**Hand-over after the clinic visit: right forearm and hand, driven by muscle signals**

The clinics want a myoelectric forearm and hand for adults who have lost the right hand below the elbow. They order from our catalogue and send a scan of each limb, since no two are alike. We expect 150 a year. Clinics can pay about 5,000 euros, so material and work must stay near 1,500.

**What wearers do:** pick up small things between thumb and first two fingers (15 N), hold a key, grasp a bottle, and carry 1.4 kg. Shutting the hand should take 2.5 s at most. A held grip must not drain the battery. They want 300 grips from an overnight charge, and 300,000 in the arm's life. The palm must turn through at least 160°, be settable to within 10° of any angle in between, and stay put against 3 N m. The hand must bear 100 N when someone leans or pulls on it.

**Limits:** 900 g complete. A jacket sleeve must pass over the forearm, so 110 mm across at most, controls included. It meets sweat daily and light rain, but is never immersed. Whatever touches skin must pass ISO 10993.

**What it must fit:** clinics stock a seamless cosmetic glove, right, size 8, and the hand has to fill it. The glove is 1.6 mm thick, 82 mm wide outside at the palm and 66 mm at the heel, with fingers 20 mm apart. The reference limb ends 145 mm short of the hand's rear face. Limbs swell and shrink during the day, and the wearer has only the other hand to put the arm on, adjust it and charge it.

**Our shop:** a small orthopaedic workshop with machining, sheet cutting, several kinds of printer, rubber presses, welding and electronics assembly. Castings, mouldings, gears, springs and coatings come from regional suppliers.

---

## What the hand has to fight

The glove is a load as well as a skin. I estimate that it resists each finger with 0.15 N m when open and 0.3 N m when shut. The 1.4 kg hangs near the middle joints, 37 mm from the knuckles. The index finger's share of 0.45 kg asks 4.4 N x 37 mm = 0.16 N m. The wrist sees 3 N m of twist. A 100 N push at the knuckles, 115 mm out, bends the hand's root with 11.5 N m.

## Layout

| Question | Taken | Rejected | Why it loses |
|---|---|---|---|
| Moving a finger | Lead screw and rigid links | Tendon with return spring | The spring must beat the glove's 0.15 N m, and takes that from every grip |
| Finger drives | Three, with ring and little finger sharing | Four abreast, one behind each finger | At 20 mm pitch, 12 mm motors span 72 mm; the heel has under 60 mm inside |
| Wrist turn | By hand, with a pin in notches | Friction clamp | 3 N m at 20 mm radius and 0.15 friction needs 1,000 N of clamping |
| | | Motor | Adds a drive's mass and price |
| Socket | Slit shell, laced by a dial | Closed rigid cup | Can't follow the limb's swelling |

The price aim settles the wrist, and likewise the thumb's sideways swing: both are set by the other hand. The thumb's bending drive lies above the three finger drives. The battery goes into the hollow between limb and wrist.

## From motor to fingertip

Each drive is a 12 mm gear motor giving 51 mN m at its 1 A limit. Through an M4 x 0.7 screw at 31% efficiency, that makes 2π x 51 / 0.7 x 0.31 = 140 N. Channel and pins take about a quarter, leaving 105 N at the link. The thread's lead angle is only 3.6°, so it locks itself and a held grip draws no motor current.

Two thrust bearings, one on each side of a wall, take the 140 N; each is good for 640 N static. The motor floats in its pocket and gives only torque.

A finger link acts on a 10 mm crank. Its lever is 10 mm near mid-travel and 5.8 mm with the finger shut, so torque falls from 1.0 to 0.6 N m. A second link crosses the first bone and bends the middle joint about as far as the knuckle.

The link pulls 5.1 mm beside the screw. If the screw took that moment, 105 N x 5.1 mm = 0.54 N m would bend its 3.14 mm root at about 175 MPa, reversing every turn. So only 5 mm of each nut is threaded, with an easy fit, and the rest is bored clear. The nut rocks until its corners bear on the channel. The 8 mm nuts run between flanks printed 8.15 mm apart and skimmed to 8.17.

## A thumb that swings round its own screw

The thumb's base turns about its lead screw and takes the nut round with it, so swinging hardly disturbs the bend. A sprung latch locks it in five seats, 20° apart. A 20 N side push plus the glove's pull makes 1.6 N m, or 145 N on the latch at 11 mm radius.

## Wrist

An aluminium hub turns in a bronze bush 26.5 mm long, whose ends also take thrust. A 3 mm pin at 20.5 mm radius drops into one of 13 notches, 15° apart. At 3 N m it carries 146 N, which is 21 MPa in shear. Pressing a button moves the pin into an arc groove; the groove's ends limit the turn to about 185°, so the wires can't wind up.

## Socket, signals and controls

The 4 mm shell follows the scan. Its 9 mm slit closes as the lace tightens, and the same lace draws a soft pad behind the elbow. Ribs on the 2.5 mm liner pass the squeeze to the limb. Two sensors with three contacts each sit in the liner. Dial, magnetic charging contact, gauge and power button share one side, within reach of the other hand.

## Materials and processes at 150 a year

There are 24 different nylon shapes, one of them new for every wearer. Moulds for them would not pay, so they are printed from powder.

| Pieces | Material | Process and what it asks |
|---|---|---|
| Shell, palm, drive block, deck, digits, wrist band and button, cases | PA12 | Powder printing; ways out for powder, pivots reamed, nut guides milled |
| Liner, elbow pad | Silicone | Pressed between cavity and core |
| Wrist ring, hub, flange | Aluminium 6061-T6 | Turned, milled or drilled, anodised |
| Wrist bush | Phosphor bronze | Turned; seat and bore in one chucking |
| Links | Phosphor bronze | Laser-cut flat, eyes reamed |
| Drive nuts | Brass C360 | Sawn from drawn bar, whose faces guide them |
| Electrodes, ear nuts | Stainless 316 | Turned, passivated |
| Thumb latch; quadrant | Stainless 303; 304 | Turned; laser-cut |
| Springs of wrist button and thumb latch | Stainless 304 | Coiled |
| Boards | FR4 | Etched and assembled; those in the hand lacquered |
| Grip pads; battery foam and gasket | NBR; foam | Cut from self-adhesive sheet |

Bought: gear motors with screws, thrust bearings, 7.4 V 1,100 mAh pack, lace reel, lace and tubes, glove, controls, vibration motor, NFC tag, pins, inserts, screws and nuts.

## Wires, assembly and service

Eleven thin wires run through the wrist's 13 mm bore, tied on both sides so that they twist along a free length. Two inline plugs part hand from socket.

The wrist is bolted to the palm first. Each finger is pinned on the bench, hooked to its nut and laid in with its drive. The deck follows with the thumb already on it, then main board and cover. The socket is finished apart, plugged in, pushed over the wrist ring and held by four radial screws. Lace and glove come last. For service, the glove comes off and the cover's three screws open the palm.

## Check against the brief

- **Mass, 900 g: missed.** My estimate is socket 245 + battery and box 80 + wrist 185 + palm 282 + fingers 88 + thumb 42 + glove 105 = 1,027 g. Shell and wrist must be lightened as far as 100 N and 3 N m allow. That will hardly find 127 g, let alone what the finger release named below will add, so I ask the clinics what mass they would still take.
- **Sleeve, 110 mm: met.** 91 mm over shell and dial on the reference limb.
- **Carrying 1.4 kg: to be tested on a wearer.** The worst screw is that of ring and little finger: (0.6 + 0.18) N m / 5.8 mm = about 135 N, held by the locked thread.
- **Pinch, 15 N: to be tested.** Near mid-travel 1.0 N m on 97 mm of lever (61 about the knuckle, 36 about the middle joint) gives about 10 N a finger, and some 8 N after the glove's share; two make 16 N.
- **Key and bottle: to be tested.** Which of the thumb's five seats brings its pad to the side of the index finger, and how wide a bottle the open hand takes, must first be worked out.
- **Shutting in 2.5 s: to be tested.** Unloaded, 14.3 mm / 8.5 mm/s = 1.7 s. With both fingers shut, the glove may use all the torque of the ring and little drive. Their crank pins must move round the knuckles, on longer links that keep the nut off the palm's beam, for a longer lever when shut; how far has to be worked out, as it shortens the lever when open.
- **Grip without drain: met for the motors;** the boards still draw a little, and how much has to be measured: 300 grips leave them 530 mAh.
- **300 grips a charge: to be tested.** Four motors x 0.5 A x 3.4 s = 1.9 mAh a cycle, or 570 mAh.
- **Overnight charge: met.** 1,100 mAh / 0.5 A = 2.2 h, plus the slow finish.
- **300,000 grips: to be tested.** I estimate 92 MPa in the worst screw, that of ring and little finger, against the 97 MPa that it should bear for good; a nut channel at the wide end of its tolerance can use up that margin. Each channel must be printed narrower, so that the cutter always sets its width, and gauged after skimming, to a width still to be worked out. Motor brushes and nut threads must run 300,000 x 3.4 s = 283 h; nothing shows that yet, so it needs the motor maker's figures and an endurance run.
- **Wrist: range and setting met,** with 180° in 15° steps, so never more than 7.5° off. **3 N m: to be tested**; the pin levers on the band's floor with some 246 N, or 24 MPa on 3.4 x 3 mm of nylon.
- **100 N on the hand: to be tested.** As the flange tilts about its edge, the worst palm bolt pulls about 140 N on a 4 mm nylon wall.
- **Glove and reference limb: met on the sizes given.** The hand's form is the inside of a 1.6 mm glove, 82 mm wide at the palm and 66 at the heel, with fingers 20 mm apart. The liner's inside ends 144.5 mm from the hand's rear face, the limb 145.
- **One-handed use: to be tested** with wearers, as is whether slits of 9 mm in the shell and 5 mm in the liner follow a day's swelling.
- **Sweat and rain: to be tested.** The glove is the hand's only seal, and its cuff is open, so the boards in the hand must be lacquered.
- **ISO 10993: to be tested** on liner, shell brim, pad, lace, sensor cases, electrodes and ear nuts.
- **Cost: not costed.** Material and work have to be priced against the 1,500 euros before release. Hand-set wrist and thumb, stock motors and glove, and printing without moulds serve it. A liner mould for each limb works against it.

I accept two more weak spots. Ring and little finger have no equaliser, so one that meets an object stops the other. Some printed thumb journals and drive-block posts will need dressing to fit.

A third I can't accept. Pulling the dial frees the limb, but a hand that loses power while shut has no mechanical release and can hold someone's fingers fast; if the controller opens it before the pack is flat, it drops its load. The finger drives need a release that works without power, which adds mass, and the controller must then only warn and leave the grip shut.

The model that follows has none of these changes yet, and can't be released without them and the clinics' answer on mass.

design.py (build123d, millimetres) builds the pieces and their assembly, and ends with product, the parts list, where each made piece names the folder of its shop programs. Its other words: bodies: what moves as one, the first standing still; joins: how the copies of a body hold; joints: a tree, each at 0 in the pose drawn; after: joints that move first; holds_by: the pair that keeps a setting, or hand, or load; flexible: thin and springy; stops: copies that meet at the end of a range; loops: pins that close a linkage; couples: gears, screws, belts and cables; springs: their two ends; order: each copy with the way it comes from, and how far; show: about six seconds of the product at work; stands: false if it is held, hung or bolted down; along: threaded on before the wire is fixed; slings: cloth or cord fast to two bodies; bends: pressed aside as the other moves; in_place: wound, tied or threaded where it sits; yearly: how many are made in a year; spec: the ratings, loads, sizes and flows of such a product; drives: what moves each axis; tools: tool points with their payload; harnesses: wires and cables with their ends, holds and runs, cut to length. Part 1 of 3:

FILE: design.py
import math
from collections import defaultdict, namedtuple
from functools import cache

from build123d import *


# ---- Glove. X runs from the wrist flange to the fingers, Z out of the palm; the thumb lies toward -Y.
GLOVE_WALL = 1.6
ACROSS = (-0.91, -0.73, -0.49, -0.245, 0, 0.245, 0.49, 0.73, 0.91)  # the lines that run on into fingers and webs
PALM_ROWS = [  # x on the palm, x on the back, y0, y1, z0, z1, fullness, sweep of the palm's x with y, rise with y
    (-70, -62, -32, 32, 3, 75, 2, 0, 0),  # two rows of core print
    (-55, -47, -32, 32, 3, 75, 2, 0, 0),
    (-37, -29, -34, 34, 0, 75, 1.9, 0, 0),  # cuff
    (-24, -19, -33, 33, 1, 70, 2, 0, 0),
    (-8, -6, -32, 32, 2, 68, 2.1, 0, 0),
    (8, 8, -34, 34, 1, 68, 2.3, 0, 0),
    (24, 24, -33, 34, 2, 66, 2.6, 0, 0),
    (40, 42, -35, 36, 2, 65, 2.8, 0, 0),
    (55, 62, -37, 39, 2, 65, 2.9, 0, 0),  # heel of the thumb
    (73, 82, -39, 41, 2, 67, 2.7, 0, 0.04),
    (88, 95, -41, 41, 7, 60, 2.8, -0.15, 0.04),
    (100, 110, -41, 41, 15, 50, 3.1, -0.33, 0.04),  # crease over the knuckles
    (112, 121, -41, 41, 22, 49, 3.3, -0.15, 0.05),
    (123, 132, -40.5, 40.5, 29, 51, 3.3, -0.05, 0.05),  # webs
]
CUFF_ROW, THENAR_ROW, CREASE_ROW, THENAR_LINES = 2, 8, 11, 4
FINGER_Y = {"index": -30, "middle": -10, "ring": 10, "little": 30}
FINGER_ROWS = {  # x, z, thickness, width; the last is the tip
    "index": [(137, 44, 23, 19), (148, 50, 23, 19), (155, 61, 20, 19), (157, 70, 18, 18), (158, 79, 18, 18), (160, 87, 16, 16), (162, 93, 10, 11), (163, 96)],
    "middle": [(138, 43, 22, 19), (148, 50, 22, 19), (154, 61, 21, 19), (158, 71, 18, 18), (161, 81, 19, 18), (163, 90, 17, 17), (166, 96, 11, 12), (167, 99)],
    "ring": [(136, 44, 21, 19), (146, 50, 21, 19), (152, 58, 19, 18), (158, 66, 17, 17), (162, 76, 17, 17), (164, 84, 16, 16), (167, 90, 10, 11), (168, 93)],
    "little": [(130, 46, 20, 18), (139, 52, 21, 18), (146, 58, 18, 17), (151, 63, 16, 16), (155, 68, 16, 16), (159, 72, 14, 15), (163, 75, 9, 10), (165, 77)],
}
THUMB_Y = -22
THUMB_ROWS = [(83, 69, 45, 36), (89, 77, 34, 29), (94, 85, 27, 25), (102, 93, 23, 22), (109, 99, 22, 22), (116, 103, 23, 23), (126, 107, 22, 22), (135, 112, 21, 21), (142, 117, 17, 17), (146, 120)]
NAIL_PROUD, NAIL_SIZE, THUMB_NAIL_SIZE, THUMB_NAIL_ROLL = 0.4, (11, 10), (13, 14), 60
CREASE_D, CREASE_DEPTH, ROOT_CREASES, FINGER_CREASES, THUMB_CREASES = 1, 0.25, (0.55,), (1.15, 1.55, 3.4), (4.55, 5.3)  # in rows along the digit
ZIP_ANGLE, ZIP_END, ZIP_WIDTH, ZIP_PITCH, SLIDER_X, SLIDER_RADIUS = 30, 14, 4, 2.5, -27, 34.3
FINGER_PAD, PALM_PAD, PAD_THICK, PALM_PAD_AT = (10, 6), (26, 16), 1.5, (38, 3, 61.8)

# ---- Socket. Rows are x, y0, y1, z0, z1, the height of the widest line, and the fullness below it.
AXIS_Z = 36
SHELL_WALL, SHELL_EDGE, LINER_WALL, LINER_EDGE = 4, 1, 2.5, 1
SHELL_ROWS = [
    (-262, -40, 40, 0, 90, 46, 2.5), (-242, -40, 40, 0, 90, 46, 2.5), (-222, -40, 40, 1, 90, 46, 2.3), (-202, -40, 40, 4, 90, 46, 2.1),
    (-182, -39, 39, 8.5, 89.5, 47, 2), (-162, -37.5, 37.5, 11.5, 87.5, 48, 2), (-142, -36, 36, 13, 85.5, 48.5, 2), (-122, -35, 35, 13, 83, 48, 2),
    (-102, -34, 34, 12.5, 80.5, 46.5, 2), (-82, -33, 33, 11.5, 77.5, 44.5, 2), (-62, -32, 32, 10, 74, 42, 2), (-42, -31, 31, 8, 70, 39, 2), (-22, -30, 30, 6, 66, 36, 2),
]
LINER_ROWS = [
    (-262, -35.8, 35.8, 4.2, 85.8, 46, 2.5), (-242, -35.8, 35.8, 4.2, 85.8, 46, 2.5), (-222, -35.6, 34.5, 5.3, 84.5, 46, 2.3), (-202, -35, 32, 8.3, 81.5, 46, 2.1),
    (-182, -31.5, 29, 13, 79.5, 47, 2), (-162, -27, 26, 18, 76, 48, 2), (-151, -21, 22.5, 24, 71, 48, 2), (-142, -11, 15, 34, 63, 48, 2),
]
# The brims, seen from the side (x, z): the ear toward -Y, the ear toward +Y, and the line under the elbow that both run into.
SHELL_BRIM = ([(-172, 93), (-183, 88), (-191, 84), (-197, 77), (-203, 68), (-210, 57), (-218, 47), (-227, 41), (-235, 38.5), (-242, 37.5), (-246, 33), (-246, 27), (-242, 21), (-232, 13)],
              [(-188, 93), (-196, 87), (-204, 77), (-212, 67), (-221, 56), (-232, 47), (-240, 45), (-247, 44.5), (-252, 42), (-255, 36), (-253, 29), (-246, 23), (-234, 15)],
              [(-222, 8), (-202, -2)])
LINER_BRIM = ([(-188, 90), (-197, 81), (-204, 76), (-209, 69), (-214, 61), (-221, 52), (-227, 45), (-234, 40), (-241, 37), (-245, 32), (-245, 25), (-243, 18), (-237, 11), (-233, 7)],
              [(-182, 90), (-196, 80), (-207, 74), (-216, 63), (-226, 52), (-234, 46), (-243, 44.5), (-250, 42.5), (-254, 36), (-253, 29), (-249, 23), (-242, 16), (-237, 11), (-233, 7)],
              [(-227, 1), (-224, -2)])
LINER_RIBS, LINER_RIB_END, LINER_RIB_WIDTH, LINER_RIB_PLAY = {-174: (-25, 25), -190: (-122, -58, 62, 125), -180: (-160, 160)}, -150, 4, 0.1  # their angles, by where they begin
SLIT_END, SLIT_WIDTH, LINER_SLIT_END, LINER_SLIT_WIDTH = -51, 9, -149, 5
SLIT_FLARES, SLIT_FLARE_R = [(-170, -1), (-182, 1)], 20  # where each side of the slit rounds off into the brim
# Places on the shell are x and the angle from its top toward +Y.
EARS = [(-239, -119), (-248, 108)]
EAR_SEAT, EAR_BOSS_D, EAR_STACK = 2, 9, 7.4
LACE_D, LACE_GUIDE, LACE_CHANNEL_D, LACE_PORT, REEL_PORTS = 0.8, (1.8, 1.1), 2.2, (6.5, 3.6), (228, 244)
LACE_WINDOW, LACE_WINDOW_PITCH = (8, 3), 20  # the channels are open to the inside at these, to clear the powder
LACE_SHORT = [(-181, -115), (-189, -118), (-202, -117), (-222, -111), (-238, -105), (-249, -103)]  # inside the wall
LACE_LONG = [(-256, 98), (-240, 101), (-220, 95), (-200, 70), (-184, 36), (-178, 0), (-177, -22), (-169, -35), (-162, -22), (-162, 0), (-166, 45), (-174, 90),
             (-185, 135), (-196, 180), (-198, 210), (-191, 226), (-181, 234)]  # twice over the slit and once round the limb; inside the wall
LACE_GUIDES = {"near": (0, 10, 72), "far": (1, 5, 112), "turn": (1, 124, 163), "hoop": (1, 175, 335)}  # the way, and from where to where along it
LACE_PORTS = [(-177, -119, 35), (-177, -23, -20), (-198, -146, 20)]  # with the slant of each
VENTS = [(-185, -24, 0), (-119, -30, -20), (-121, -131, 10), (-83, -130, 10)]
DIAL_AT, DIAL_SEAT_D, DIAL_SKIRT_D, DIAL_POCKET = (-163.5, -39.5, 45.5), 34, 47, 2
REEL_BASE_D, REEL_D, REEL_HEIGHT, DIAL_D, DIAL_GRIP, DIAL_CAP = 31, 24, 4, 29, 5, 2.5
PAD_AT, PAD_TILT, PAD_ROLL, PAD_YAW, PAD_RADII, PAD_WALL = (-284, -4, 35.5), 42, 19, -9, (19, 27), 3.5
PAD_OUTLINE = [(-30, 15), (-19, 17), (-10, 10), (-2, 3), (0, -5), (-3, -12), (-12, -14), (-30, -12)]
SENSORS = [((-188, 30, 44), -8.5, 1), ((-174, -30, 46), 12, -1)]  # middle of the back, slant, side
SENSOR_SIZE, SENSOR_HEIGHT, SENSOR_WALL, SENSOR_FLOOR, SENSOR_COVER = (35.4, 17.4), 4.8, 1.2, 1.2, 1
SENSOR_LIP, SENSOR_SQUEEZE, SENSOR_COLLAR = (37, 19), 0.4, (40, 22)  # the liner's collar grips the case between its lip and its cover
SENSOR_BOARD, SENSOR_BOARD_Z, SENSOR_LEADS, SENSOR_SLOT, ELECTRODE_PITCH = (32, 14, 0.8), 2, (7, 5), (7, 3), 11.5

# ---- Controls and battery. Places on the panel are along the row and downward from it.
PANEL_AT, PANEL_SLANT, PANEL_THICK, CONTROL_PITCH = (-110, -24, 44.7), -7, 1.6, 19.5
PANEL_OUTLINE = [(-33, -16), (46, -16), (46, 9), (-18, 9), (-23, 15), (-33, 15)]
PANEL_SCREWS, PANEL_SCREW_SEAT = [(-28, 10), (27, -11.5)], 3.6
CONTACT_D, CONTACT_HEIGHT, CONTACT_DISH_D = 10, 10.5, 21
GAUGE_SIZE, GAUGE_HEIGHT, GAUGE_PITCH = (12.7, 10.1), 9, 2.54
SWITCH_D, SWITCH_HEIGHT, SWITCH_DISH_D = 9, 9, 14
BATTERY_SIZE, BATTERY_AT, BATTERY_FOAM, FOAM_SIZE = (46, 25, 20), (-1, -3.5, 16.5), 1, (44, 22)  # on the panel
BOX_GAP, BOX_WALL, BOX_RIM, BOX_SEAT, BOX_HOOD, BOX_OUTLET, GASKET, GASKET_SQUEEZED = 0.25, 1.4, (2, 4), 2.6, 4, (30, 3), 1, 0.7

# ---- Wrist: the 50 mm adult size
WRIST_D, WRIST_BORE, WRIST_RANGE, WRIST_STEP = 50, 13, 90, 15
RING_X, RING_LENGTH, RECESS_D, RECESS_DEPTH, RING_BORE = -39, 17, 28, 6, 25.5
RADIAL_SCREW_Z, RADIAL_SEAT_R, RING_SLOT, RING_SLOT_Z = 5, 27.2, (8, 1.5, 3), 11.5
BOLT_R, PAIR_ANGLE, HUB_SCREW_R, LIGHTENING_D, LIGHTENING_R = 19.5, 14, 9, 9, 19
HUB_D, HUB_PLAY, HUB_COLLAR, BUSH_FLANGE, BUSH_PRESS, END_PLAY, BAND_PLAY = 23, 0.07, (27, 2), 1.5, 0.04, 0.04, 0.3  # pressing the bush in takes half of the hub's play
FLANGE_THICK, FLANGE_OVAL, FLANGE_RIM, FLANGE_PILOT, HUB_PILOT, FLANGE_SLOT_Z = 8, (58, 52), 3, (26, 1.5), 1, 2.8
LOCK_R, LOCK_STROKE, LOCK_DEPTH, NOTCH_WIDTH, GROOVE_WIDTH = 20.5, 3.7, 3, 3.1, 4.4
BUTTON_R, BUTTON_WIDTH, BUTTON_EARS, BUTTON_X, BUTTON_SPRING_X = (18, 29.5), 11, 14.4, (-18, -8.3), -10.8
BUTTON_SPRING = dict(wire=0.35, outer=3, active_coils=12, free_length=15, fitted_length=12.3)
BUSH_X = RING_X + RECESS_DEPTH - BUSH_FLANGE
BUSH_LENGTH = -FLANGE_THICK - END_PLAY - BUSH_X  # from the hub's collar to the flange
HUB_X = BUSH_X - END_PLAY - HUB_COLLAR[1]
HUB_LENGTH = HUB_PILOT - FLANGE_THICK - HUB_X
BAND_X, BAND_SEAT_X = RING_X + RING_LENGTH + BAND_PLAY, -13.4
HARNESS_PLATE = (46, 2.5)

# ---- Hinges and links of the digits. Angles rise from +X toward +Z, in the pose as drawn.
Hinge = namedtuple("Hinge", "at angle radius lip opens closes side", defaults=(30, 60, -1))
KNUCKLE_AT = {"index": (115, 31), "middle": (115, 31), "ring": (115, 31), "little": (110, 33)}
KNUCKLES = {name: Hinge(Vector(x, FINGER_Y[name], z), 30, 7.5, 82) for name, (x, z) in KNUCKLE_AT.items()}
THUMB_HINGE = Hinge(Vector(90, THUMB_Y, 77), 38, 8.5, 52, 15, 45, 1)
PHALANX, PHALANX_RISE = 37, {"index": 29, "middle": 29, "ring": 30, "little": 31}
KNUCKLE_BACK = 305  # the angle at which the back of a finger begins
PIN_D, LINK_PIN_D, PLAY, PRESS = 3, 2.5, 0.08, 0.07  # holes as printed; the reamer takes 0.02 more
PIN_RUNNING, PIN_TIGHT, LINK_PIN_TIGHT = PIN_D + PLAY, PIN_D - PRESS, LINK_PIN_D - PRESS
PINS = {"Lock": (PIN_D, 12), "Joint": (PIN_D, 14), "Knuckle": (PIN_D, 18), "Thumb": (PIN_D, 20), "Link": (LINK_PIN_D, 10), "Heel": (LINK_PIN_D, 8)}
FORK_GAP, TONGUE_WIDTH, SWING_GAP, FINGER_PITCH, PALM_SIDE = 8.8, 8.4, 0.4, 20, 12
LINK_THICK, LINK_WIDTH, LINK_EYE, LINK_HOLE, LINK_SLOT, LINK_OFFSET, LINK_BOSS = 2, 3.5, 5.5, 2.55, 2.6, 5.1, 3
LINK_LENGTHS = {"coupling": 35, "finger": 37, "little": 32.5, "thumb": 25}
ANCHOR_R, ANCHOR_ANGLE, HEEL_R = 6, -27, 6  # the coupling link crosses from its anchor before the knuckle to the heel of the next bone
Crank = namedtuple("Crank", "radius link drive side")  # side: that of the nut on which the link lies
CRANKS = {"index": Crank(10, "finger", "index", -1), "middle": Crank(10, "finger", "middle", -1), "ring": Crank(10, "finger", "ring", -1),
          "little": Crank(9.7, "little", "ring", 1), "thumb": Crank(11, "thumb", "thumb", -1)}
KNUCKLE_WIDTH, KNUCKLE_HUB, FOOT_X, FOOT_Z, FOOT_SCREWS, FOOT_SEAT = 11, 4.6, (-19, -6), -8, [(-15.5, 0), (-9.5, 0)], 2.2

# ---- Drives and palm
MOTOR_SECTION, GEARBOX_LENGTH, CAN_LENGTH, ENCODER_LENGTH = (12, 10), 9, 15, 5  # N20 size
SCREW_D, SCREW_PITCH, SCREW_LENGTH, BED_PLAY = 4, 0.7, 46, 0.2  # the play is on each side
THRUST_D, THRUST_HEIGHT, THRUST_WASHER, THRUST_WALL, THRUST_NUT = 9, 4, 1.2, (7, 10), (7, 2)  # F4-9M bearings, ISO 4035 nuts
NUT_WIDTH, NUT_HEIGHT, NUT_PIN_BACK, NUT_PIN_REACH, NUT_PIN_HOLE, NUT_DOWEL, NUT_MARGIN = 8, 14, 3, 7, LINK_PIN_D - 0.02, 10, 0.5
NUT_THREAD, NUT_OVERSIZE, NUT_RELIEF = 5, 0.1, SCREW_D + 0.8  # the thread's length, how far its pitch diameter lies over 6H, and the bore in front of it
NUT_RELIEF_END = NUT_THREAD + 0.3 * (NUT_RELIEF - SCREW_D)  # where the drill's cone begins
FLANK_GAP, FLANK_RUN_OUT, LAND_HEIGHT, LAND_END = NUT_WIDTH + 0.15, 3, 2, 1  # the flanks that guide a nut, as printed; the cutter takes 0.02 more, and opens a tight print to that size
Drive = namedtuple("Drive", "at nut pin_x pin_rise lift")  # the gearbox's face, the nut's length, where its pin stands, how far above the screw, and the nut's play to roof and floor
DRIVES = {**{name: Drive((38, y, 26.5), 16, 79, 4.5, 0.1) for name, y in (("index", -20), ("middle", 0), ("ring", 20))}, "thumb": Drive((36, -17, 46), 14, 77, 7, BED_PLAY)}
PALM_WALL, BULKHEAD, PARTING_Z, BEAM_X, BEAM_TOP, COVER_END = 2, 4, 38, 87.5, 29, 96
BRACE, BRACE_Y, COVER_GAP = ((19, PARTING_Z), (BULKHEAD, 52)), 27.4, 0.2  # sloping edge and inner face of the braces that tie the bulkhead to the sides
BLOCK_X, BLOCK_WIDTH, BLOCK_Z, DECK_TOP, POST_D, POST_TOP = (26, 87.3), 55, (17, 34.2), 37.5, 7, 18
BLOCK_SCREWS, BLOCK_SCREW_SEAT, SIDE_SCREW, SIDE_SCREW_SEAT, DECK_BOSS_TOP = [(40.5, -8.5), (40.5, 10), (81, -10.2), (81, 8.5)], 15, (81, -32.4), 20, 39.5
DECK_PAD_X, DECK_PAD_WIDTH, DECK_PAD_TOP = (36, 83), 50, 38.8
BLOCK_WINDOW, BLOCK_WINDOWS = (26, 5), [(63, -11.4), (63, 8.6)]
COVER_SCREWS, COVER_SEAT, BOSS_D = [(46, 31.6), (50, -31), (82, 34.5)], 2.5, 6
CLAMP_X, CLAMP_SCREWS, CLAMP_THICK, HOUSING_WIDTH = 22, [(25, -8.2), (46, -8.5), (46, -24.8)], 2.5, 16
SWING_RANGE, SWING_STEP, BARREL, BARREL_R, BARREL_TOP, BASE_WEDGE, THENAR_X = (-20, 60), 20, (54.5, 91.5), 7, 12.5, 35, 66
SPIGOT_D, SPIGOT_LENGTH, JOURNAL_D, JOURNAL_LENGTH, JOURNAL_STEM, JOURNAL_TOP, SWING_PLAY = 13, 4.2, 8, 3, 6, 11.4, 0.3
QUADRANT_THICK, QUADRANT_SCREWS, LATCH_R, LATCH_ANGLE, LATCH_STROKE = 2, [(8.7, -6), (-14.5, -8)], 11, 30, 2.4  # seen along the swing axis, from +Y toward +Z
QUADRANT_RELIEF_D, QUADRANT_RELIEFS = 5.6, [(-8, -10.5), (12, -10.5), (1, 17.8)]  # where the links of index, middle finger and thumb pass it
LATCH_GUIDE, LATCH_COLLAR, LATCH_LEAD_IN, LATCH_NECK, LATCH_HEAD = (5, 8), 3.9, (0.3, 0.8), (2.4, 3), 1.5
MAIN_BOARD, MAIN_BOARD_AT, MAIN_BOARD_HOLES = (58, 33, 1.2), (61, 11.5, 41), [(-14, 13), (25.5, -12), (25.5, 8.5)]
BUZZER, BUZZER_AT, TAG, TAG_AT = (10, 3), (BULKHEAD, 2, 53), (12, 0.8), (59, 0, 7)
TIE_BAR, TIE_Y = (7, 2, 4), 4.6
INSERT_HOLE = {2: 3, 2.5: 3.5}  # the inserts are drawn at the size of their holes; their knurls are 0.5 larger and melt into the nylon


# ---------------------------------------------------------------- the skin of the hand
def way(angle):
    """The direction in the XZ plane that rises by angle from +X."""
    return Vector(math.cos(math.radians(angle)), 0, math.sin(math.radians(angle)))


def mean(points):
    return sum(points, Vector()) / len(points)


def turns(quad):
    return [quad[k:] + quad[:k] for k in range(4)]


def palm_section(x_palm, x_back, y0, y1, z0, z1, full, sweep_back, rise):
    """Twenty points: over the palm from the thumb's side, and back under the hand."""
    half = [(s, (1 - abs(s) ** full) ** (1 / full)) for s in (*ACROSS, 1)]
    points = []
    for s, h in half + [(-s, -h) for s, h in half]:
        y, up = (y0 + y1 + s * (y1 - y0)) / 2, (h + 1) / 2
        points.append(Vector(x_back + up * (x_palm + sweep_back * y - x_back), y, z0 + up * (z1 - z0) + rise * y))
    return points


@cache
def hand_net():
    """The points of all sections, the four-sided panels between them by the part of the glove that they belong to, and the points of the webs."""
    points, zones = [], defaultdict(list)

    def keep(new):
        points.extend(new)
        return list(range(len(points) - len(new), len(points)))

    def band(a, b):
        return [(a[k], b[k], b[(k + 1) % len(a)], a[(k + 1) % len(a)]) for k in range(len(a))]

    def digit(name, loop, rows, y, first_angle):
        centres = [mean([points[i] for i in loop]), *(Vector(r[0], y, r[1]) for r in rows)]
        for k, (_, _, thick, wide) in enumerate(rows[:-1]):
            up = (centres[k + 2] - centres[k]).cross(Vector(0, 1, 0)).normalized()
            angles = [math.radians(first_angle - 360 * i / len(loop)) for i in range(len(loop))]
            ring = keep([centres[k + 1] + Vector(0, wide / 2 * math.cos(a), 0) + up * (thick / 2 * math.sin(a)) for a in angles])
            zones[name + " root" if k == 0 else name] += band(loop, ring)
            loop = ring
        tip, = keep(centres[-1:])
        zones[name] += [(loop[k - 1], tip, loop[k + 1], loop[k]) for k in range(0, len(loop), 2)]

    rings = [keep(palm_section(*row)) for row in PALM_ROWS]
    end, = keep([mean(points[:20])])
    zones["print"] += [(rings[0][k], rings[0][k + 1], end, rings[0][k - 1]) for k in range(0, 20, 2)]
    owners = ["index"] * 2 + ["middle"] * 2 + ["ring"] * 2 + ["little"] * 6 + ["ring"] * 2 + ["middle"] * 2 + ["index"] * 4
    for row, (a, b) in enumerate(zip(rings, rings[1:])):
        for line, quad in enumerate(band(a, b)):
            if row >= CREASE_ROW:
                zones[owners[line] + " root"].append(quad)
            elif row < THENAR_ROW or THENAR_LINES <= line < 19:
                zones["print" if row < CUFF_ROW else "palm"].append(quad)
            elif line == 19:
                zones["thumb root"].append(quad)
    last = rings[-1]
    webs = [last[19], *keep([(points[last[k]] + points[last[18 - k]]) / 2 + way(30) * 2 for k in (2, 4, 6)]), last[9]]
    for k, (name, y) in enumerate(FINGER_Y.items()):
        digit(name, [*last[2 * k:2 * k + 3], webs[k + 1], *last[16 - 2 * k:19 - 2 * k], webs[k]], FINGER_ROWS[name], y, 135)
    sides = rings[THENAR_ROW + 1:CREASE_ROW]
    thenar = [*rings[THENAR_ROW][:THENAR_LINES + 1], *(r[THENAR_LINES] for r in sides), *rings[CREASE_ROW][THENAR_LINES::-1], *(r[0] for r in sides[::-1])]
    digit("thumb", thenar, THUMB_ROWS, THUMB_Y, 145)
    return points, zones, webs[1:-1]


def handles(points):
    """The inner control point at each corner of each panel, and the point of the surface at each corner."""
    corners = [t for quads in hand_net()[1].values() for q in quads for t in turns(q)]
    around = defaultdict(list)
    for a, b, _, _ in corners:
        around[a].append(b)
    inner = {(a, b): (points[a] * len(around[a]) + (points[b] + points[d]) * 2 + points[c]) / (len(around[a]) + 5) for a, b, c, d in corners}
    return inner, [mean([inner[a, b] for b in around[a]] or [p]) for a, p in enumerate(points)]


def fair(targets, passes):
    """Control points whose smooth surface runs through the targets."""
    points = targets
    for _ in range(passes):
        points = [p + t - s for p, t, s in zip(points, targets, handles(points)[1])]
    return points


@cache
def hand_cage():
    """The skin's control points, and how each moves for a millimetre outward."""
    points = fair(hand_net()[0], 3)
    inner, _ = handles(points)
    normals = [Vector() for _ in points]
    for a, b, _, d in (t for quads in hand_net()[1].values() for q in quads for t in turns(q)):
        normals[a] += inner[a, b].cross(inner[a, d])
    for web in hand_net()[2]:
        normals[web] = way(30)
    return points, fair([n / (n.length or 1) for n in normals], 3)


@cache
def skin_panels(depth):
    """The 4 x 4 control points of each panel, at that depth under the skin."""
    inner, on = handles([p - n * depth for p, n in zip(*hand_cage())])
    quads = [q for some in hand_net()[1].values() for q in some]
    edge = {(a, d): (inner[a, b] + inner[a, d]) / 2 for q in quads for a, b, _, d in turns(q)}
    return {(a, b, c, d): [[on[a], edge[a, d], edge[d, a], on[d]], [edge[a, b], inner[a, b], inner[d, a], edge[d, c]],
                           [edge[b, a], inner[b, c], inner[c, d], edge[c, d]], [on[b], edge[b, c], edge[c, b], on[c]]] for a, b, c, d in quads}


def panels(*zones):
    """The panels of those zones; of the whole hand, if none is named."""
    return [q for zone, quads in hand_net()[1].items() if zone in zones or not zones for q in quads]


def skin_faces(quads, depth):
    return [Face.make_bezier_surface(skin_panels(depth)[q]) for q in quads]


def rim_faces(quads, outer, inner):
    """The faces that close a wall along the free edges of its panels."""
    edges = {t[:2] for q in quads for t in turns(q)}
    side = lambda grid, k: ([row[0] for row in grid], grid[3], [row[3] for row in grid], grid[0])[k]
    return [Face.make_bezier_surface([side(skin_panels(depth)[q], k) for depth in (outer, inner)]) for q in quads for k, t in enumerate(turns(q)) if (t[1], t[0]) not in edges]


def knit(faces):
    return Solid(Shell(faces))


def skin_wall(quads, outer, inner):
    """The layer between two depths under those panels."""
    return knit(skin_faces(quads, outer) + skin_faces(quads, inner) + rim_faces(quads, outer, inner))


@cache
def hand_form(depth):
    """The whole hand as one solid, that far under the skin."""
    return knit(skin_faces(panels(), depth))


# ---------------------------------------------------------------- features; each works on the part that is being built
ADD, CUT, KEEP = Mode.ADD, Mode.SUBTRACT, Mode.INTERSECT
X, Y, Z = Vector(1, 0, 0), Vector(0, 1, 0), Vector(0, 0, 1)
FAR = 300
ALL = (-FAR, FAR)


def about(size, middle=0):
    return middle - size / 2, middle + size / 2


def polar(radius, angle):
    return radius * math.cos(math.radians(angle)), radius * math.sin(math.radians(angle))


def four(radius, first=45):
    return [polar(radius, first + 90 * k) for k in range(4)]


def facing(point, direction):
    return Plane(Vector(point), z_dir=direction)


def slab(xs, ys, zs, mode=ADD, on=Plane.XY):
    with BuildSketch(on.offset(zs[0])) as outline:
        with Locations((sum(xs) / 2, sum(ys) / 2)):
            Rectangle(xs[1] - xs[0], ys[1] - ys[0])
    extrude(outline.sketch, zs[1] - zs[0], dir=on.z_dir, mode=mode)


def rounds(d, zs, spots=((0, 0),), mode=ADD, on=Plane.XY):
    with BuildSketch(on.offset(zs[0])) as outline:
        with Locations(*spots):
            Circle(d / 2)
    extrude(outline.sketch, zs[1] - zs[0], dir=on.z_dir, mode=mode)


def holes(d, zs, spots=((0, 0),), on=Plane.XY):
    rounds(d, zs, spots, CUT, on)


def oblong(size, zs, mode=ADD, on=Plane.XY, at=(0, 0), turn=0):
    with BuildSketch(on.offset(zs[0])) as outline:
        with Locations(at):
            SlotOverall(*size, rotation=turn)
    extrude(outline.sketch, zs[1] - zs[0], dir=on.z_dir, mode=mode)


def sector(angles, inner, zs, mode, on, outer=90):
    with BuildSketch(on.offset(zs[0])) as outline:
        Polygon((0, 0), *(polar(outer, angles[0] + (angles[1] - angles[0]) * k / 6) for k in range(7)), align=None)
        if inner:
            Circle(inner, mode=CUT)
    extrude(outline.sketch, zs[1] - zs[0], dir=on.z_dir, mode=mode)


def turned(profile, mode=ADD, on=Plane.XY):
    """Revolves the corners (radius, z) about the plane's Z axis."""
    with BuildSketch(Plane(on.origin, on.x_dir, -on.y_dir)) as outline:
        Polygon(*profile, align=None)
    revolve(outline.sketch.faces(), Axis(on.origin, on.z_dir), mode=mode)


def lobe(radius, tip, tip_radius, zs, mode, on):
    """A hub and a smaller boss at tip, joined by their tangents."""
    heading, spread = math.degrees(math.atan2(tip[1], tip[0])), math.degrees(math.acos((radius - tip_radius) / math.hypot(*tip)))
    with BuildSketch(on.offset(zs[0])) as outline:
        with BuildLine():
            hub, boss = CenterArc((0, 0), radius, heading + spread, 360 - 2 * spread), CenterArc(tip, tip_radius, heading - spread, 2 * spread)
            Line(hub @ 1, boss @ 0)
            Line(boss @ 1, hub @ 0)
        make_face()
    extrude(outline.sketch, zs[1] - zs[0], dir=on.z_dir, mode=mode)


def bore(d, zs, on, lead_in=0.3):
    turned([(0, zs[0]), *plain(d, *zs, -lead_in), (0, zs[1])], CUT, on)


def channel(path, d, mode=CUT, inside=0):
    with BuildSketch(facing(path @ 0, path % 0)) as outline:
        Circle(d / 2)
        if inside:
            Circle(inside / 2, mode=CUT)
    sweep(outline.sketch, path, mode=mode)


def lathe_part(outside, inside=()):
    """A round piece from its outside and its bore, both as corners (radius, z) in rising z."""
    with BuildPart() as piece:
        turned([*outside, *(inside[::-1] or [(0, outside[-1][1]), (0, outside[0][1])])])
    return piece.part


def plain(d, z0, z1, edge):
    """The corners of a cylinder with both edges broken; a negative edge for a bore."""
    return [(d / 2 - edge, z0), (d / 2, z0 + abs(edge)), (d / 2, z1 - abs(edge)), (d / 2 - edge, z1)]


# ---------------------------------------------------------------- glove
# A stock cosmetic glove, cast in one piece without a seam and sold with its nails and zip. It is drawn in zones, each of which follows one joint
ZIP = Plane((0, 0, AXIS_Z), X, (0, *polar(1, 90 - ZIP_ANGLE)))


def tip_plane(name, before=0.0):
    """At the end bone of a digit: X toward the tip, Z out of the pulp; with the digit's thickness there."""
    rows, y, side = (THUMB_ROWS, THUMB_Y, -1) if name == "thumb" else (FINGER_ROWS[name], FINGER_Y[name], 1)
    a, b = (Vector(r[0], y, r[1]) for r in rows[-4:-2])
    return Plane(b + (a - b) * before, b - a, (b - a).cross(Y) * side), rows[-3][2] + (rows[-4][2] - rows[-3][2]) * before


def nail(name):
    plane, _ = tip_plane(name)
    roll, size, count = (THUMB_NAIL_ROLL, THUMB_NAIL_SIZE, 35) if name == "thumb" else (0, NAIL_SIZE, 20)
    out = (-plane.z_dir).rotate(Axis((0, 0, 0), plane.x_dir), roll)
    with BuildPart() as plate:
        add(skin_wall(panels(name)[-count:], -NAIL_PROUD, GLOVE_WALL / 2))
        with BuildSketch(Plane(plane.origin + plane.x_dir * (size[0] - 8.5), plane.x_dir, out)):
            RectangleRounded(*size, 4)
        extrude(amount=20, mode=KEEP)
    return plate.part


def zip_slot(mode):
    slab((-60, ZIP_END), about(ZIP_WIDTH), (20, 50), mode, ZIP)


def make_glove():
    with BuildPart() as glove:
        add(skin_wall(panels("palm"), 0, GLOVE_WALL))
        zip_slot(CUT)
    return glove.part


def creases(quads, around, rows, lines):
    """Shallow folds across a digit that is so many panels around; they run out at both ends."""
    for row in rows:
        crossed = [quads[int(row) * around + line] for line in lines]
        first, last = skin_faces([crossed[0], crossed[-1]], -CREASE_D)
        floor = [face.position_at(row % 1, v) for face in skin_faces(crossed, CREASE_DEPTH - CREASE_D / 2) for v in (0.17, 0.5, 0.83)]
        channel(Edge.make_spline([first.position_at(row % 1, 0), *floor[1:-1], last.position_at(row % 1, 1)]), CREASE_D)


def gusset(name):
    with BuildPart() as skin:
        add(skin_wall(panels(name + " root"), 0, GLOVE_WALL))
        if name != "thumb":
            creases(panels(name + " root")[-8:], 8, ROOT_CREASES, (0, 1))
    return skin.part


def stall(name):
    with BuildPart() as skin:
        add(skin_wall(panels(name), 0, GLOVE_WALL))
        add(nail(name))
        if name == "thumb":
            creases(panels(name), 14, THUMB_CREASES, (12, 13, 0, 1))
        else:
            creases(panels(name), 8, FINGER_CREASES, (7, 0, 1, 2))
    return skin.part


def make_zip():
    with BuildPart() as chain:
        add(skin_wall(panels("palm")[:80], -0.3, GLOVE_WALL - 0.3))
        zip_slot(KEEP)
        with BuildSketch(ZIP.offset(20)):
            with Locations(*[(ZIP_END - 3 - k * ZIP_PITCH / 2, (-1) ** k * 1.3) for k in range(36)]):
                Rectangle(0.6, 2)
        extrude(amount=30, mode=CUT)
    return chain.part


def make_zip_slider():
    with BuildPart() as slider:
        with BuildSketch():
            RectangleRounded(7, 6, 1.5)
        extrude(amount=1.5)
        slab(about(7), about(ZIP_WIDTH + 0.4), (0, 0.8), CUT)
        slab((-2.5, 2.5), about(2), (1.5, 2.6))
        pull = Plane((1, 0, 1.2), way(18), way(108))
        oblong((15, 5), (0, 1.2), on=pull, at=(7, 0))
        holes(2.5, (0, 1.2), [(12, 0)], pull)
    return slider.part


def make_finger_pad():
    with BuildPart() as pad:
        oblong(FINGER_PAD, (0, PAD_THICK))
    return pad.part


def make_palm_pad():
    with BuildPart() as pad:
        oblong(PALM_PAD, (0, PAD_THICK))
    return pad.part


# ---------------------------------------------------------------- linkage
# Each nut pulls its digit shut and pushes it open through a link. A second link crosses the finger's first bone and bends the middle joint with the knuckle.
MIDDLE_JOINTS = {name: Hinge(h.at + way(PHALANX_RISE[name]) * PHALANX, 44 if name == "little" else 56, 6.5, 43, 33, 66) for name, h in KNUCKLES.items()}
ROOTS = {**KNUCKLES, "thumb": THUMB_HINGE}


def rise(v):
    return math.degrees(math.atan2(v.Z, v.X))


def turn_between(a, b):
    return (rise(b) - rise(a) + 180) % 360 - 180


def meet(centre, radius, other, length, side):
    """The pin of a crank about centre, whose link of that length ends at other."""
    span = math.hypot((other - centre).X, (other - centre).Z)
    return centre + way(rise(other - centre) + side * math.degrees(math.acos((radius ** 2 + span ** 2 - length ** 2) / (2 * radius * span)))) * radius


def nut_pin(name, travel=0):
    """In the plane of that digit's link; the nut travels toward its motor."""
    crank = CRANKS[name]
    (_, y, z), _, x, pin_rise, _ = DRIVES[crank.drive]
    return Vector(x - travel, y + crank.side * LINK_OFFSET, z + pin_rise)


def nut_section(drive, play=0):
    """Its sides, and its bottom and top, from the screw's axis."""
    roof = drive.pin_rise + NUT_PIN_BACK + BED_PLAY
    top = roof - drive.lift
    return about(NUT_WIDTH + 2 * play), (top - NUT_HEIGHT - play, top + play)


def crank_pin(name, travel=0):
    h, crank, nut = ROOTS[name], CRANKS[name], nut_pin(name, travel)
    return meet(Vector(h.at.X, nut.Y, h.at.Z), crank.radius, nut, LINK_LENGTHS[crank.link], h.side)


def stroke(name):
    """The travels of that digit's nut with the hand open and shut."""
    lead = CRANKS[name].drive
    h, crank, nut = ROOTS[lead], CRANKS[lead], nut_pin(lead)
    pins = [h.at + way(rise(crank_pin(lead) - h.at) - h.side * turn) * crank.radius for turn in (-h.opens, h.closes)]
    return [nut.X - pin.X + math.sqrt(LINK_LENGTHS[crank.link] ** 2 - (pin.Z - nut.Z) ** 2) for pin in pins]


def root_turn(name, travel):
    return turn_between(crank_pin(name) - ROOTS[name].at, crank_pin(name, travel) - ROOTS[name].at)


def anchor_pin(name, travel=0):
    return KNUCKLES[name].at + way(ANCHOR_ANGLE) * ANCHOR_R


def middle_pin(name, travel=0):
    return KNUCKLES[name].at + way(PHALANX_RISE[name] + root_turn(name, travel)) * PHALANX


def heel_pin(name, travel=0):
    return meet(middle_pin(name, travel), HEEL_R, anchor_pin(name), LINK_LENGTHS["coupling"], -1)


def swing(name, start, end, travel):
    """How far the line from one pin to another has turned."""
    return turn_between(end(name) - start(name), end(name, travel) - start(name, travel))


def link_outline(length):
    with BuildSketch() as outline:
        with Locations((0, 0), (length, 0)):
            Circle(LINK_EYE / 2)
        Rectangle(length, LINK_WIDTH, align=(Align.MIN, Align.CENTER))
        fillet([v for v in outline.vertices() if abs(v.Y) > 1], 2)
    return outline.sketch


def link(kind):
    with BuildPart() as bar:
        extrude(link_outline(LINK_LENGTHS[kind]), LINK_THICK)
        holes(LINK_HOLE, (0, LINK_THICK), [(0, 0), (LINK_LENGTHS[kind], 0)])
    return bar.part


def make_coupling_link():
    return link("coupling")


def make_finger_link():
    return link("finger")


def make_little_link():
    return link("little")


def make_thumb_link():
    return link("thumb")


# ---------------------------------------------------------------- digits
def hinge_plane(h):
    """X along the moving link, Y toward the side that it closes to, Z along the pin."""
    return Plane(h.at, way(h.angle), Y * h.side)


def pin_plane(point):
    return Plane(point, X, -Y)


def link_room(pin, headings):
    """A slot for the eye of a link, which leaves the pin between these two headings."""
    plane, slot, reach = pin_plane(pin), about(LINK_SLOT), 14
    first, last = sorted(a % 360 for a in headings)
    holes(LINK_EYE + 2 * SWING_GAP, slot, on=plane)
    sector((first, last), 0, slot, CUT, plane, reach)
    for heading in (first, last):
        slab((0, reach), about(LINK_WIDTH + 2 * SWING_GAP), slot, CUT, Plane(pin, way(heading), -Y))


def crank_room(name):
    link_room(crank_pin(name), [rise(nut_pin(name, t) - crank_pin(name, t)) - root_turn(name, t) for t in stroke(name)])
    holes(LINK_PIN_TIGHT, (-20, 20), on=pin_plane(crank_pin(name)))


def fork(h, arm, angles):
    """Two round cheeks that grip the pin, and the room that the next bone and its arm swing in."""
    plane = hinge_plane(h)
    sector((-90 - h.opens - 2, h.lip + h.closes + 4), h.radius, (-40, 40), CUT, plane)
    holes(2 * (h.radius + SWING_GAP), about(FORK_GAP), on=plane)
    sector(angles, 0, about(FORK_GAP), CUT, pin_plane(h.at), arm + LINK_BOSS + 2 * SWING_GAP)
    holes(PIN_TIGHT, (-20, 20), on=plane)


def tongue_arm(h, pin):
    with BuildPart() as arm:
        lobe(h.radius - 1.5, ((pin - h.at).X, (pin - h.at).Z), LINK_BOSS, about(TONGUE_WIDTH), ADD, pin_plane(h.at))
        chamfer(arm.edges().filter_by(Axis.Y, reverse=True), 0.8)
    return arm.part


def tongue(h, pin):
    """A disc that runs on the hinge's pin, with an arm for a link."""
    plane, (low, high) = hinge_plane(h), about(TONGUE_WIDTH)
    sector((h.lip, 270), h.radius, (-40, 40), CUT, plane)
    holes(2 * (h.radius + SWING_GAP), (-40, low), on=plane)
    holes(2 * (h.radius + SWING_GAP), (high, 40), on=plane)
    add(tongue_arm(h, pin))
    bore(PIN_RUNNING, (low, high), plane)


def pad_plane(name):
    plane, thick = tip_plane(name, 0.8 if name == "little" else 0.5)
    return plane.offset(thick / 2 - GLOVE_WALL - PAD_THICK - 0.5)


@cache
def digit_form(name):
    """What lies under the glove of one digit."""
    with BuildPart() as form:
        add(hand_form(GLOVE_WALL))
        if name == "thumb":
            with BuildSketch(Plane.XZ.offset(-THUMB_Y)):
                Polygon((THENAR_X, 48), (105, 48), (118, 75), (150, 105), (150, 130), (THENAR_X, 130), align=None)
            extrude(amount=22, both=True, mode=KEEP)
        else:
            with BuildSketch(Plane.XZ.offset(-FINGER_Y[name])):
                Polygon((99, 10), (190, 10), (190, 105), (148, 105), (116, 52), (109, 46), (99, 46), align=None)
            extrude(amount=FINGER_PITCH / 2 - 0.6, both=True, mode=KEEP)
    return form.part


def make_knuckle_block():
    """Each finger is built on one, and goes into the palm with it."""
    width, plane, anchor = about(KNUCKLE_WIDTH), pin_plane((0, 0, 0)), polar(ANCHOR_R, ANCHOR_ANGLE)
    with BuildPart() as block:
        lobe(KNUCKLE_HUB, anchor, LINK_BOSS, width, ADD, plane)
        chamfer(block.edges().filter_by(Axis.Y, reverse=True), 0.5)
        with BuildSketch(plane):
            Polygon((FOOT_X[0], FOOT_Z), (FOOT_X[1], FOOT_Z), (anchor[0], anchor[1] - LINK_BOSS), (0, 0), (-8, 0), (FOOT_X[0], -2.5), align=None)
        extrude(amount=width[1], both=True)
        with BuildSketch(Plane.YZ):  # lead-ins for the palm's pocket
            with Locations(*[(y, FOOT_Z) for y in width]):
                Rectangle(1, 1, rotation=45)
        extrude(amount=FOOT_X[0], mode=CUT)
        link_room(way(ANCHOR_ANGLE) * ANCHOR_R, [rise(heel_pin(name, t) - anchor_pin(name)) for name, t in zip(("index", "little"), stroke("index"))])
        bore(PIN_RUNNING, width, plane)
        bore(LINK_PIN_TIGHT, width, pin_plane(way(ANCHOR_ANGLE) * ANCHOR_R))
        holes(INSERT_HOLE[2.5], (FOOT_Z, FOOT_Z + 4.8), FOOT_SCREWS)
    return block.part


def proximal(name):
    """A fork at each end, the crank of the drive on its palm side, and a slot along it for the coupling link."""
    h, gap = KNUCKLES[name], about(KNUCKLE_WIDTH + SWING_GAP)
    anchor = ANCHOR_ANGLE + h.opens + 2
    with BuildPart() as bone:
        add(digit_form(name))
        fork(MIDDLE_JOINTS[name], HEEL_R, (150, 225))
        sector((h.lip, KNUCKLE_BACK), h.radius, (-40, 40), CUT, hinge_plane(h))
        slab((-5, 24), (PALM_SIDE, 30), ALL, CUT, hinge_plane(h))  # room for the glove's fold
        lobe(KNUCKLE_HUB + SWING_GAP, polar(ANCHOR_R, anchor), LINK_BOSS + SWING_GAP, gap, CUT, pin_plane(h.at))
        for angles in ((h.angle + h.lip, 250), (-120, anchor)):
            sector(angles, 0, gap, CUT, pin_plane(h.at), ANCHOR_R + LINK_BOSS + 2 * SWING_GAP)
        along = heel_pin(name) - anchor_pin(name)
        slab((0, along.length), about(LINK_EYE + 2, 0.2), about(LINK_SLOT), CUT, Plane(anchor_pin(name), along, -Y))
        crank_room(name)
        holes(PIN_TIGHT, (-20, 20), on=hinge_plane(h))
        holes(LINK_PIN_D + 0.4, (-20, 20), on=pin_plane(anchor_pin(name)))  # the anchor's pin goes in and out here
    return bone.part


def inward(name):
    return Y * -math.copysign(1, FINGER_Y[name])


def thumb_hollow():
    """The thumb is a shell, with two holes in its side for the powder."""
    first, last = (Vector(row[0], THUMB_Y, row[1]) for row in THUMB_ROWS[3:7:3])
    with BuildPart() as hollow:
        add(hand_form(GLOVE_WALL + PALM_WALL))
        slab((-6, (last - first).length - 3), about(30), about(30), KEEP, Plane(first, last - first, Y))
        for share in (0, 0.75):
            rounds(5, (0, 15), on=facing(first + (last - first) * share, Y))
    return hollow.part


def distal(name):
    """Middle and end bone in one, with the flat for the pad."""
    with BuildPart() as bone:
        add(digit_form(name))
        if name == "thumb":
            tongue(THUMB_HINGE, crank_pin(name))
            crank_room(name)
            add(thumb_hollow(), mode=CUT)
        else:
            tongue(MIDDLE_JOINTS[name], heel_pin(name))
            link_room(heel_pin(name), [rise(anchor_pin(name) - heel_pin(name, t)) - swing(name, middle_pin, heel_pin, t) for t in stroke(name)])
            holes(LINK_PIN_TIGHT, (-20, 20), on=pin_plane(heel_pin(name)))
        slab(about(FINGER_PAD[0] + 1), (-12, 12), (0, 6), CUT, pad_plane(name))
    return bone.part


# The thumb swings about its own lead screw and takes the nut round with it. A sprung latch locks it in the quadrant, and is pressed through the glove to free it.
# 20 N across the thumb's pad and the glove's pull make 1.6 N m: 145 N on the latch, and 17 MPa in its guide. The glove slides on the palm, and stretches by a third at the full swing.
SWING = Plane((0, *DRIVES["thumb"].at[1:]), Y, X)
QUADRANT_X = BARREL[1] + BED_PLAY
LATCH = Plane(SWING.from_local_coords((*polar(LATCH_R, LATCH_ANGLE), QUADRANT_X)), Y, X)
LATCH_BORE = (-LATCH_GUIDE[1] - LATCH_STROKE, -BED_PLAY)
LATCH_SPRING_SEAT = LATCH.offset(-LATCH_GUIDE[1] - BUTTON_SPRING["fitted_length"])
NUT_ROOM = nut_section(DRIVES["thumb"], BED_PLAY)
JOURNAL_SEAT = NUT_ROOM[0], (NUT_ROOM[1][0], JOURNAL_TOP)

def make_thumb_base():
    """A barrel round the nut, on a spigot behind and the journal in front, and the fork of the thumb above it."""
    ends = [pin("thumb", t) for t in stroke("thumb") for pin in (nut_pin, crank_pin)]
    wall, rear = NUT_PIN_REACH + 2.5, BARREL[0] - SPIGOT_LENGTH
    with BuildPart() as base:
        add(digit_form("thumb"))
        sector(about(2 * BASE_WEDGE, 100), BARREL_R + 1, ALL, KEEP, SWING)
        holes(2 * (LATCH_R + 5), (BARREL[1], FAR), on=SWING)  # clear of the quadrant
        rounds(2 * BARREL_R, BARREL, on=SWING)
        with BuildSketch(SWING.offset(BARREL[0])):
            Polygon((BARREL_R, 0), (BARREL_R, BARREL_TOP - 2.5), (BARREL_R - 2.5, BARREL_TOP), (0, BARREL_TOP), (0, 0), align=None)
            mirror(about=Plane.YZ)
        extrude(amount=BARREL[1] - BARREL[0])
        with BuildSketch(SWING.offset(THENAR_X - 4)):  # the wall outside the link
            Polygon((0, 0), (0, BARREL_TOP), (-wall, BARREL_TOP), (-wall, 4), (0.5 - BARREL_R, 0), align=None)
        extrude(amount=BARREL[1] - THENAR_X + 4)
        lobe(LATCH_GUIDE[0] / 2 + 1, polar(LATCH_R, LATCH_ANGLE), LATCH_GUIDE[0] / 2 + 1.6, (LATCH_SPRING_SEAT.origin.X - 2, BARREL[1]), ADD, SWING)
        turned([(0, rear), *plain(SPIGOT_D, rear, BARREL[0] + 1, 0.4), (0, BARREL[0] + 1)], ADD, SWING)
        holes(THRUST_D, (rear, rear + THRUST_NUT[1] + 0.3), on=SWING)
        holes(SCREW_D + 0.8, (rear, BARREL[1]), on=SWING)
        fork(THUMB_HINGE, CRANKS["thumb"].radius, (-135, -45))
        nut_channel("thumb", BARREL[1])
        link_step("thumb", BARREL[1])
        slab(*JOURNAL_SEAT, (BARREL[1] - JOURNAL_STEM, BARREL[1]), CUT, SWING)
        with BuildSketch(pin_plane((0, ends[0].Y, 0))):
            Polygon(*[(p.X, p.Z) for p in (ends[0], ends[1], ends[3], ends[2])], align=None)
            offset(amount=LINK_EYE / 2 + 0.3)
        extrude(amount=LINK_SLOT / 2, both=True, mode=CUT)
        holes(LINK_PIN_D + 1, (-20, 20), on=pin_plane(nut_pin("thumb")))  # the nut's pin goes in and out here
        holes(LATCH_GUIDE[0] + PLAY, LATCH_BORE, on=LATCH)
        holes(BUTTON_SPRING["outer"] + 0.4, (0, BUTTON_SPRING["fitted_length"]), on=LATCH_SPRING_SEAT)
    return base.part


def make_swing_journal():
    """Plugs the nut's channel, and runs in the quadrant."""
    with BuildPart() as journal:
        slab(*[(a + PLAY, b - PLAY) for a, b in JOURNAL_SEAT], (-JOURNAL_STEM, 0))
        chamfer(journal.edges().filter_by(Axis.Z).group_by(Axis.Y)[-1].sort_by(Axis.X)[0], 3)  # clear of the link
        chamfer(journal.edges().group_by(Axis.Z)[0], 0.3)
        rounds(JOURNAL_D, (0, JOURNAL_LENGTH))
        chamfer(journal.edges().group_by(Axis.Z)[-1], 0.5)
    return journal.part


def quadrant_outline():
    first, last = (LATCH_ANGLE + end for end in SWING_RANGE)
    track = Edge.make_circle(LATCH_R, start_angle=first, end_angle=last)
    with BuildSketch() as outline:
        SlotArc(track, LATCH_COLLAR + 4.8)
        Circle(JOURNAL_D / 2 + 3.5)
        for screw in QUADRANT_SCREWS:
            SlotCenterPoint(Vector(screw) / 2, screw, 6.2)
        SlotArc(track, LATCH_NECK[0] + 0.4, mode=CUT)
        with Locations(*[polar(LATCH_R, angle) for angle in range(first, last + 1, SWING_STEP)]):
            Circle(LATCH_COLLAR / 2 + 0.1, mode=CUT)
        Circle((JOURNAL_D + SWING_PLAY) / 2, mode=CUT)
        with Locations(*QUADRANT_SCREWS):
            Circle(1.35, mode=CUT)
        with Locations(*QUADRANT_RELIEFS):
            Circle(QUADRANT_RELIEF_D / 2, mode=CUT)
    return outline.sketch


def make_swing_quadrant():
    with BuildPart() as quadrant:
        extrude(quadrant_outline(), QUADRANT_THICK)
    return quadrant.part


LATCH_END = QUADRANT_THICK + LATCH_NECK[1] + LATCH_HEAD
LATCH_BLANK = ([*plain(LATCH_GUIDE[0], -LATCH_GUIDE[1], 0, 0.3)[:2], (LATCH_GUIDE[0] / 2, 0), (LATCH_COLLAR / 2, 0), *plain(LATCH_COLLAR, 0, LATCH_END, 0.6)[2:]], ())


def make_swing_latch():
    """A cone leads its collar into a seat of the quadrant; pressed in, its neck passes along the slot."""
    collar, (drop, length) = LATCH_COLLAR / 2, LATCH_LEAD_IN
    with BuildPart() as latch:
        add(lathe_part(*LATCH_BLANK))
        add(tube(LATCH_GUIDE[0], LATCH_NECK[0], QUADRANT_THICK, QUADRANT_THICK + LATCH_NECK[1]), mode=CUT)
        turned([(collar, QUADRANT_THICK - length), (collar, QUADRANT_THICK), (collar - drop, QUADRANT_THICK)], CUT)
    return latch.part


# ---------------------------------------------------------------- drives; each has its origin on the gearbox's face
THRUST_NUT_X = (THRUST_WALL[0] - THRUST_HEIGHT - THRUST_NUT[1], THRUST_WALL[1] + THRUST_HEIGHT)


def on_drive(drive, x, up=0):
    return Vector(drive.at) + Vector(x, 0, up)


def make_gear_motor():
    tail = -GEARBOX_LENGTH - CAN_LENGTH
    wide, high = map(about, MOTOR_SECTION)
    with BuildPart() as motor:
        rounds(MOTOR_SECTION[0] - 0.1, (tail, -GEARBOX_LENGTH), on=Plane.YZ)
        slab(ALL, wide, high, KEEP)
        slab((-GEARBOX_LENGTH, 0), wide, high)
        rounds(5, (tail - ENCODER_LENGTH, tail), on=Plane.YZ)
        slab((tail - 2, tail - 1), wide, high)  # Hall board
        rounds(9, (tail - ENCODER_LENGTH, tail - 2.8), on=Plane.YZ)  # cap over the magnet
        rounds(4, (0, 0.7), on=Plane.YZ)
        holes(3.04, (-4, 0.7), on=Plane.YZ)
    return motor.part


def make_lead_screw():
    return lathe_part([(1.5, -3.9), (1.5, THRUST_NUT_X[0]), (SCREW_D / 2, THRUST_NUT_X[0]), *plain(SCREW_D, 0, SCREW_LENGTH, 0.5)[2:]])


def make_housing_washer():
    return tube(THRUST_D, SCREW_D + 0.2, 0, THRUST_WASHER)


def make_shaft_washer():
    """With the ring of balls."""
    balls = THRUST_HEIGHT - THRUST_WASHER
    return lathe_part([(4, THRUST_WASHER), (4, balls), (THRUST_D / 2, balls), (THRUST_D / 2, THRUST_HEIGHT)], [(2.4, THRUST_WASHER), (2.4, balls), (SCREW_D / 2, balls), (SCREW_D / 2, THRUST_HEIGHT)])


def drive_nut(drive):
    """Its short, easy thread lets it rock on the screw until its corners bear, so that the channel takes the link's moment."""
    with BuildPart() as nut:
        slab(*nut_section(drive), (0, drive.nut))
        fillet(nut.edges().filter_by(Axis.Z), 0.5)
        turned([(0, 0), (SCREW_D / 2, 0), (SCREW_D / 2, NUT_THREAD), (NUT_RELIEF / 2, NUT_RELIEF_END), (NUT_RELIEF / 2, drive.nut), (0, drive.nut)], CUT)
        holes(NUT_PIN_HOLE, ALL, [(drive.pin_rise, drive.nut - NUT_PIN_BACK)], Plane.YZ)
    return nut.part


def make_drive_nut():
    return drive_nut(DRIVES["index"])


def make_thumb_nut():
    return drive_nut(DRIVES["thumb"])


def drive_bed(drive, up=0):
    """A wall between two thrust bearings takes the screw's push and pull; the motor floats in its pocket and gives only torque. With up, it is open from above."""
    across = Plane(drive.at, Y, X)
    wide, high = (about(size + 2 * BED_PLAY) for size in MOTOR_SECTION)
    gearbox, can = (-GEARBOX_LENGTH - 2 * BED_PLAY, 2 * BED_PLAY), (-GEARBOX_LENGTH - CAN_LENGTH, -GEARBOX_LENGTH)
    slab(wide, (high[0], max(high[1], up)), gearbox, CUT, across)
    with BuildSketch(across.offset(can[0])) as outline:
        Circle(wide[1])
        Rectangle(FAR, 2 * high[1], mode=KEEP)
    extrude(outline.sketch, CAN_LENGTH, mode=CUT)
    seat = THRUST_D + 2 * BED_PLAY
    for d, span in ((seat, (0, THRUST_WALL[0])), (SCREW_D + 0.8, THRUST_WALL), (seat, (THRUST_WALL[1], THRUST_NUT_X[1] + 2 * THRUST_NUT[1]))):
        holes(d, span, on=across)
        if up:
            slab(about(d), (0, up), span, CUT, across)
    if up:
        slab(wide, (0, up), can, CUT, across)


def nut_stop(name):
    """The closed end of that drive's channel."""
    return nut_pin(name, stroke(name)[1] + NUT_MARGIN).X + NUT_PIN_BACK - DRIVES[name].nut


def nut_flanks(name):
    """The heights of the milled flanks from the screw's axis, and the x at which they begin; the thumb's are two lands."""
    _, (low, high) = nut_section(DRIVES[name], DRIVES[name].lift)
    if name == "thumb":
        return (low + FLANK_RUN_OUT, low + FLANK_RUN_OUT + LAND_HEIGHT), nut_stop(name) + LAND_END
    return (low, high), nut_stop(name) + FLANK_RUN_OUT


def nut_channel(name, end):
    """The nut slides, greased, between close flanks, floor and roof, so that the link's pull beside and above the screw doesn't bend it."""
    across, (wide, high), (flanks, start) = Plane((0, *DRIVES[name].at[1:]), Y, X), nut_section(DRIVES[name], BED_PLAY), nut_flanks(name)
    slab(wide, high, (nut_stop(name), start), CUT, across)
    slab(about(FLANK_GAP), nut_section(DRIVES[name], DRIVES[name].lift)[1], (start, end), CUT, across)
    if name == "thumb":
        for relief in zip(high, flanks):
            slab(wide, sorted(relief), (start, end), CUT, across)
        with BuildSketch(Plane(SWING.origin + X * (end - JOURNAL_STEM), Y, Z)) as lead_in:
            Polygon((wide[0], 0), (wide[1], 0), (FLANK_GAP / 2, LAND_END), (-FLANK_GAP / 2, LAND_END), align=None)
        extrude(lead_in.sketch, LAND_HEIGHT, both=True, mode=CUT)


def link_step(name, end):
    """A step beside the nut's channel keeps that digit's link on its pin."""
    drive, side = DRIVES[CRANKS[name].drive], CRANKS[name].side
    across, shut = Plane((0, *drive.at[1:]), Y, X), nut_pin(name, stroke(name)[1] + NUT_MARGIN).X
    for reach, radius in ((LINK_OFFSET + LINK_SLOT / 2, LINK_EYE / 2 + 0.5), (NUT_PIN_REACH + 0.4, LINK_PIN_D / 2 + 0.4)):
        slab(sorted((0, side * reach)), (drive.pin_rise - radius, nut_section(drive, BED_PLAY)[1][1]), (shut - radius, end), CUT, across)


FINGER_DRIVES = {name: DRIVES[name] for name in ("index", "middle", "ring")}


def make_drive_block():
    with BuildPart() as block:
        slab(BLOCK_X, about(BLOCK_WIDTH), BLOCK_Z)
        chamfer(block.edges().filter_by(Axis.X).group_by(Axis.Z)[0], 1.6)
        slab((62, BLOCK_X[1]), about(BLOCK_WIDTH + 2.6), BLOCK_Z)
        for name, drive in FINGER_DRIVES.items():
            drive_bed(drive, 14)
            nut_channel(name, BLOCK_X[1])
        for name in KNUCKLES:
            link_step(name, BLOCK_X[1])
        for spot in BLOCK_WINDOWS:
            oblong(BLOCK_WINDOW, BLOCK_Z, CUT, at=spot)
        holes(2.9, BLOCK_Z, BLOCK_SCREWS)
        holes(POST_D + 0.2, (BLOCK_Z[0], POST_TOP), BLOCK_SCREWS)
    return block.part


DECK_SCREWS = [*BLOCK_SCREWS, SIDE_SCREW]
BOARD_SCREWS = [(MAIN_BOARD_AT[0] + x, MAIN_BOARD_AT[1] + y) for x, y in MAIN_BOARD_HOLES]
CLAMP_Z, HOUSING_X = SWING.origin.Z, (CLAMP_X, BARREL[0] - BED_PLAY)


def thumb_bed():
    drive_bed(DRIVES["thumb"])
    holes(SPIGOT_D + SWING_PLAY, (BARREL[0] - SPIGOT_LENGTH - SWING_GAP, BARREL[0]), on=SWING)
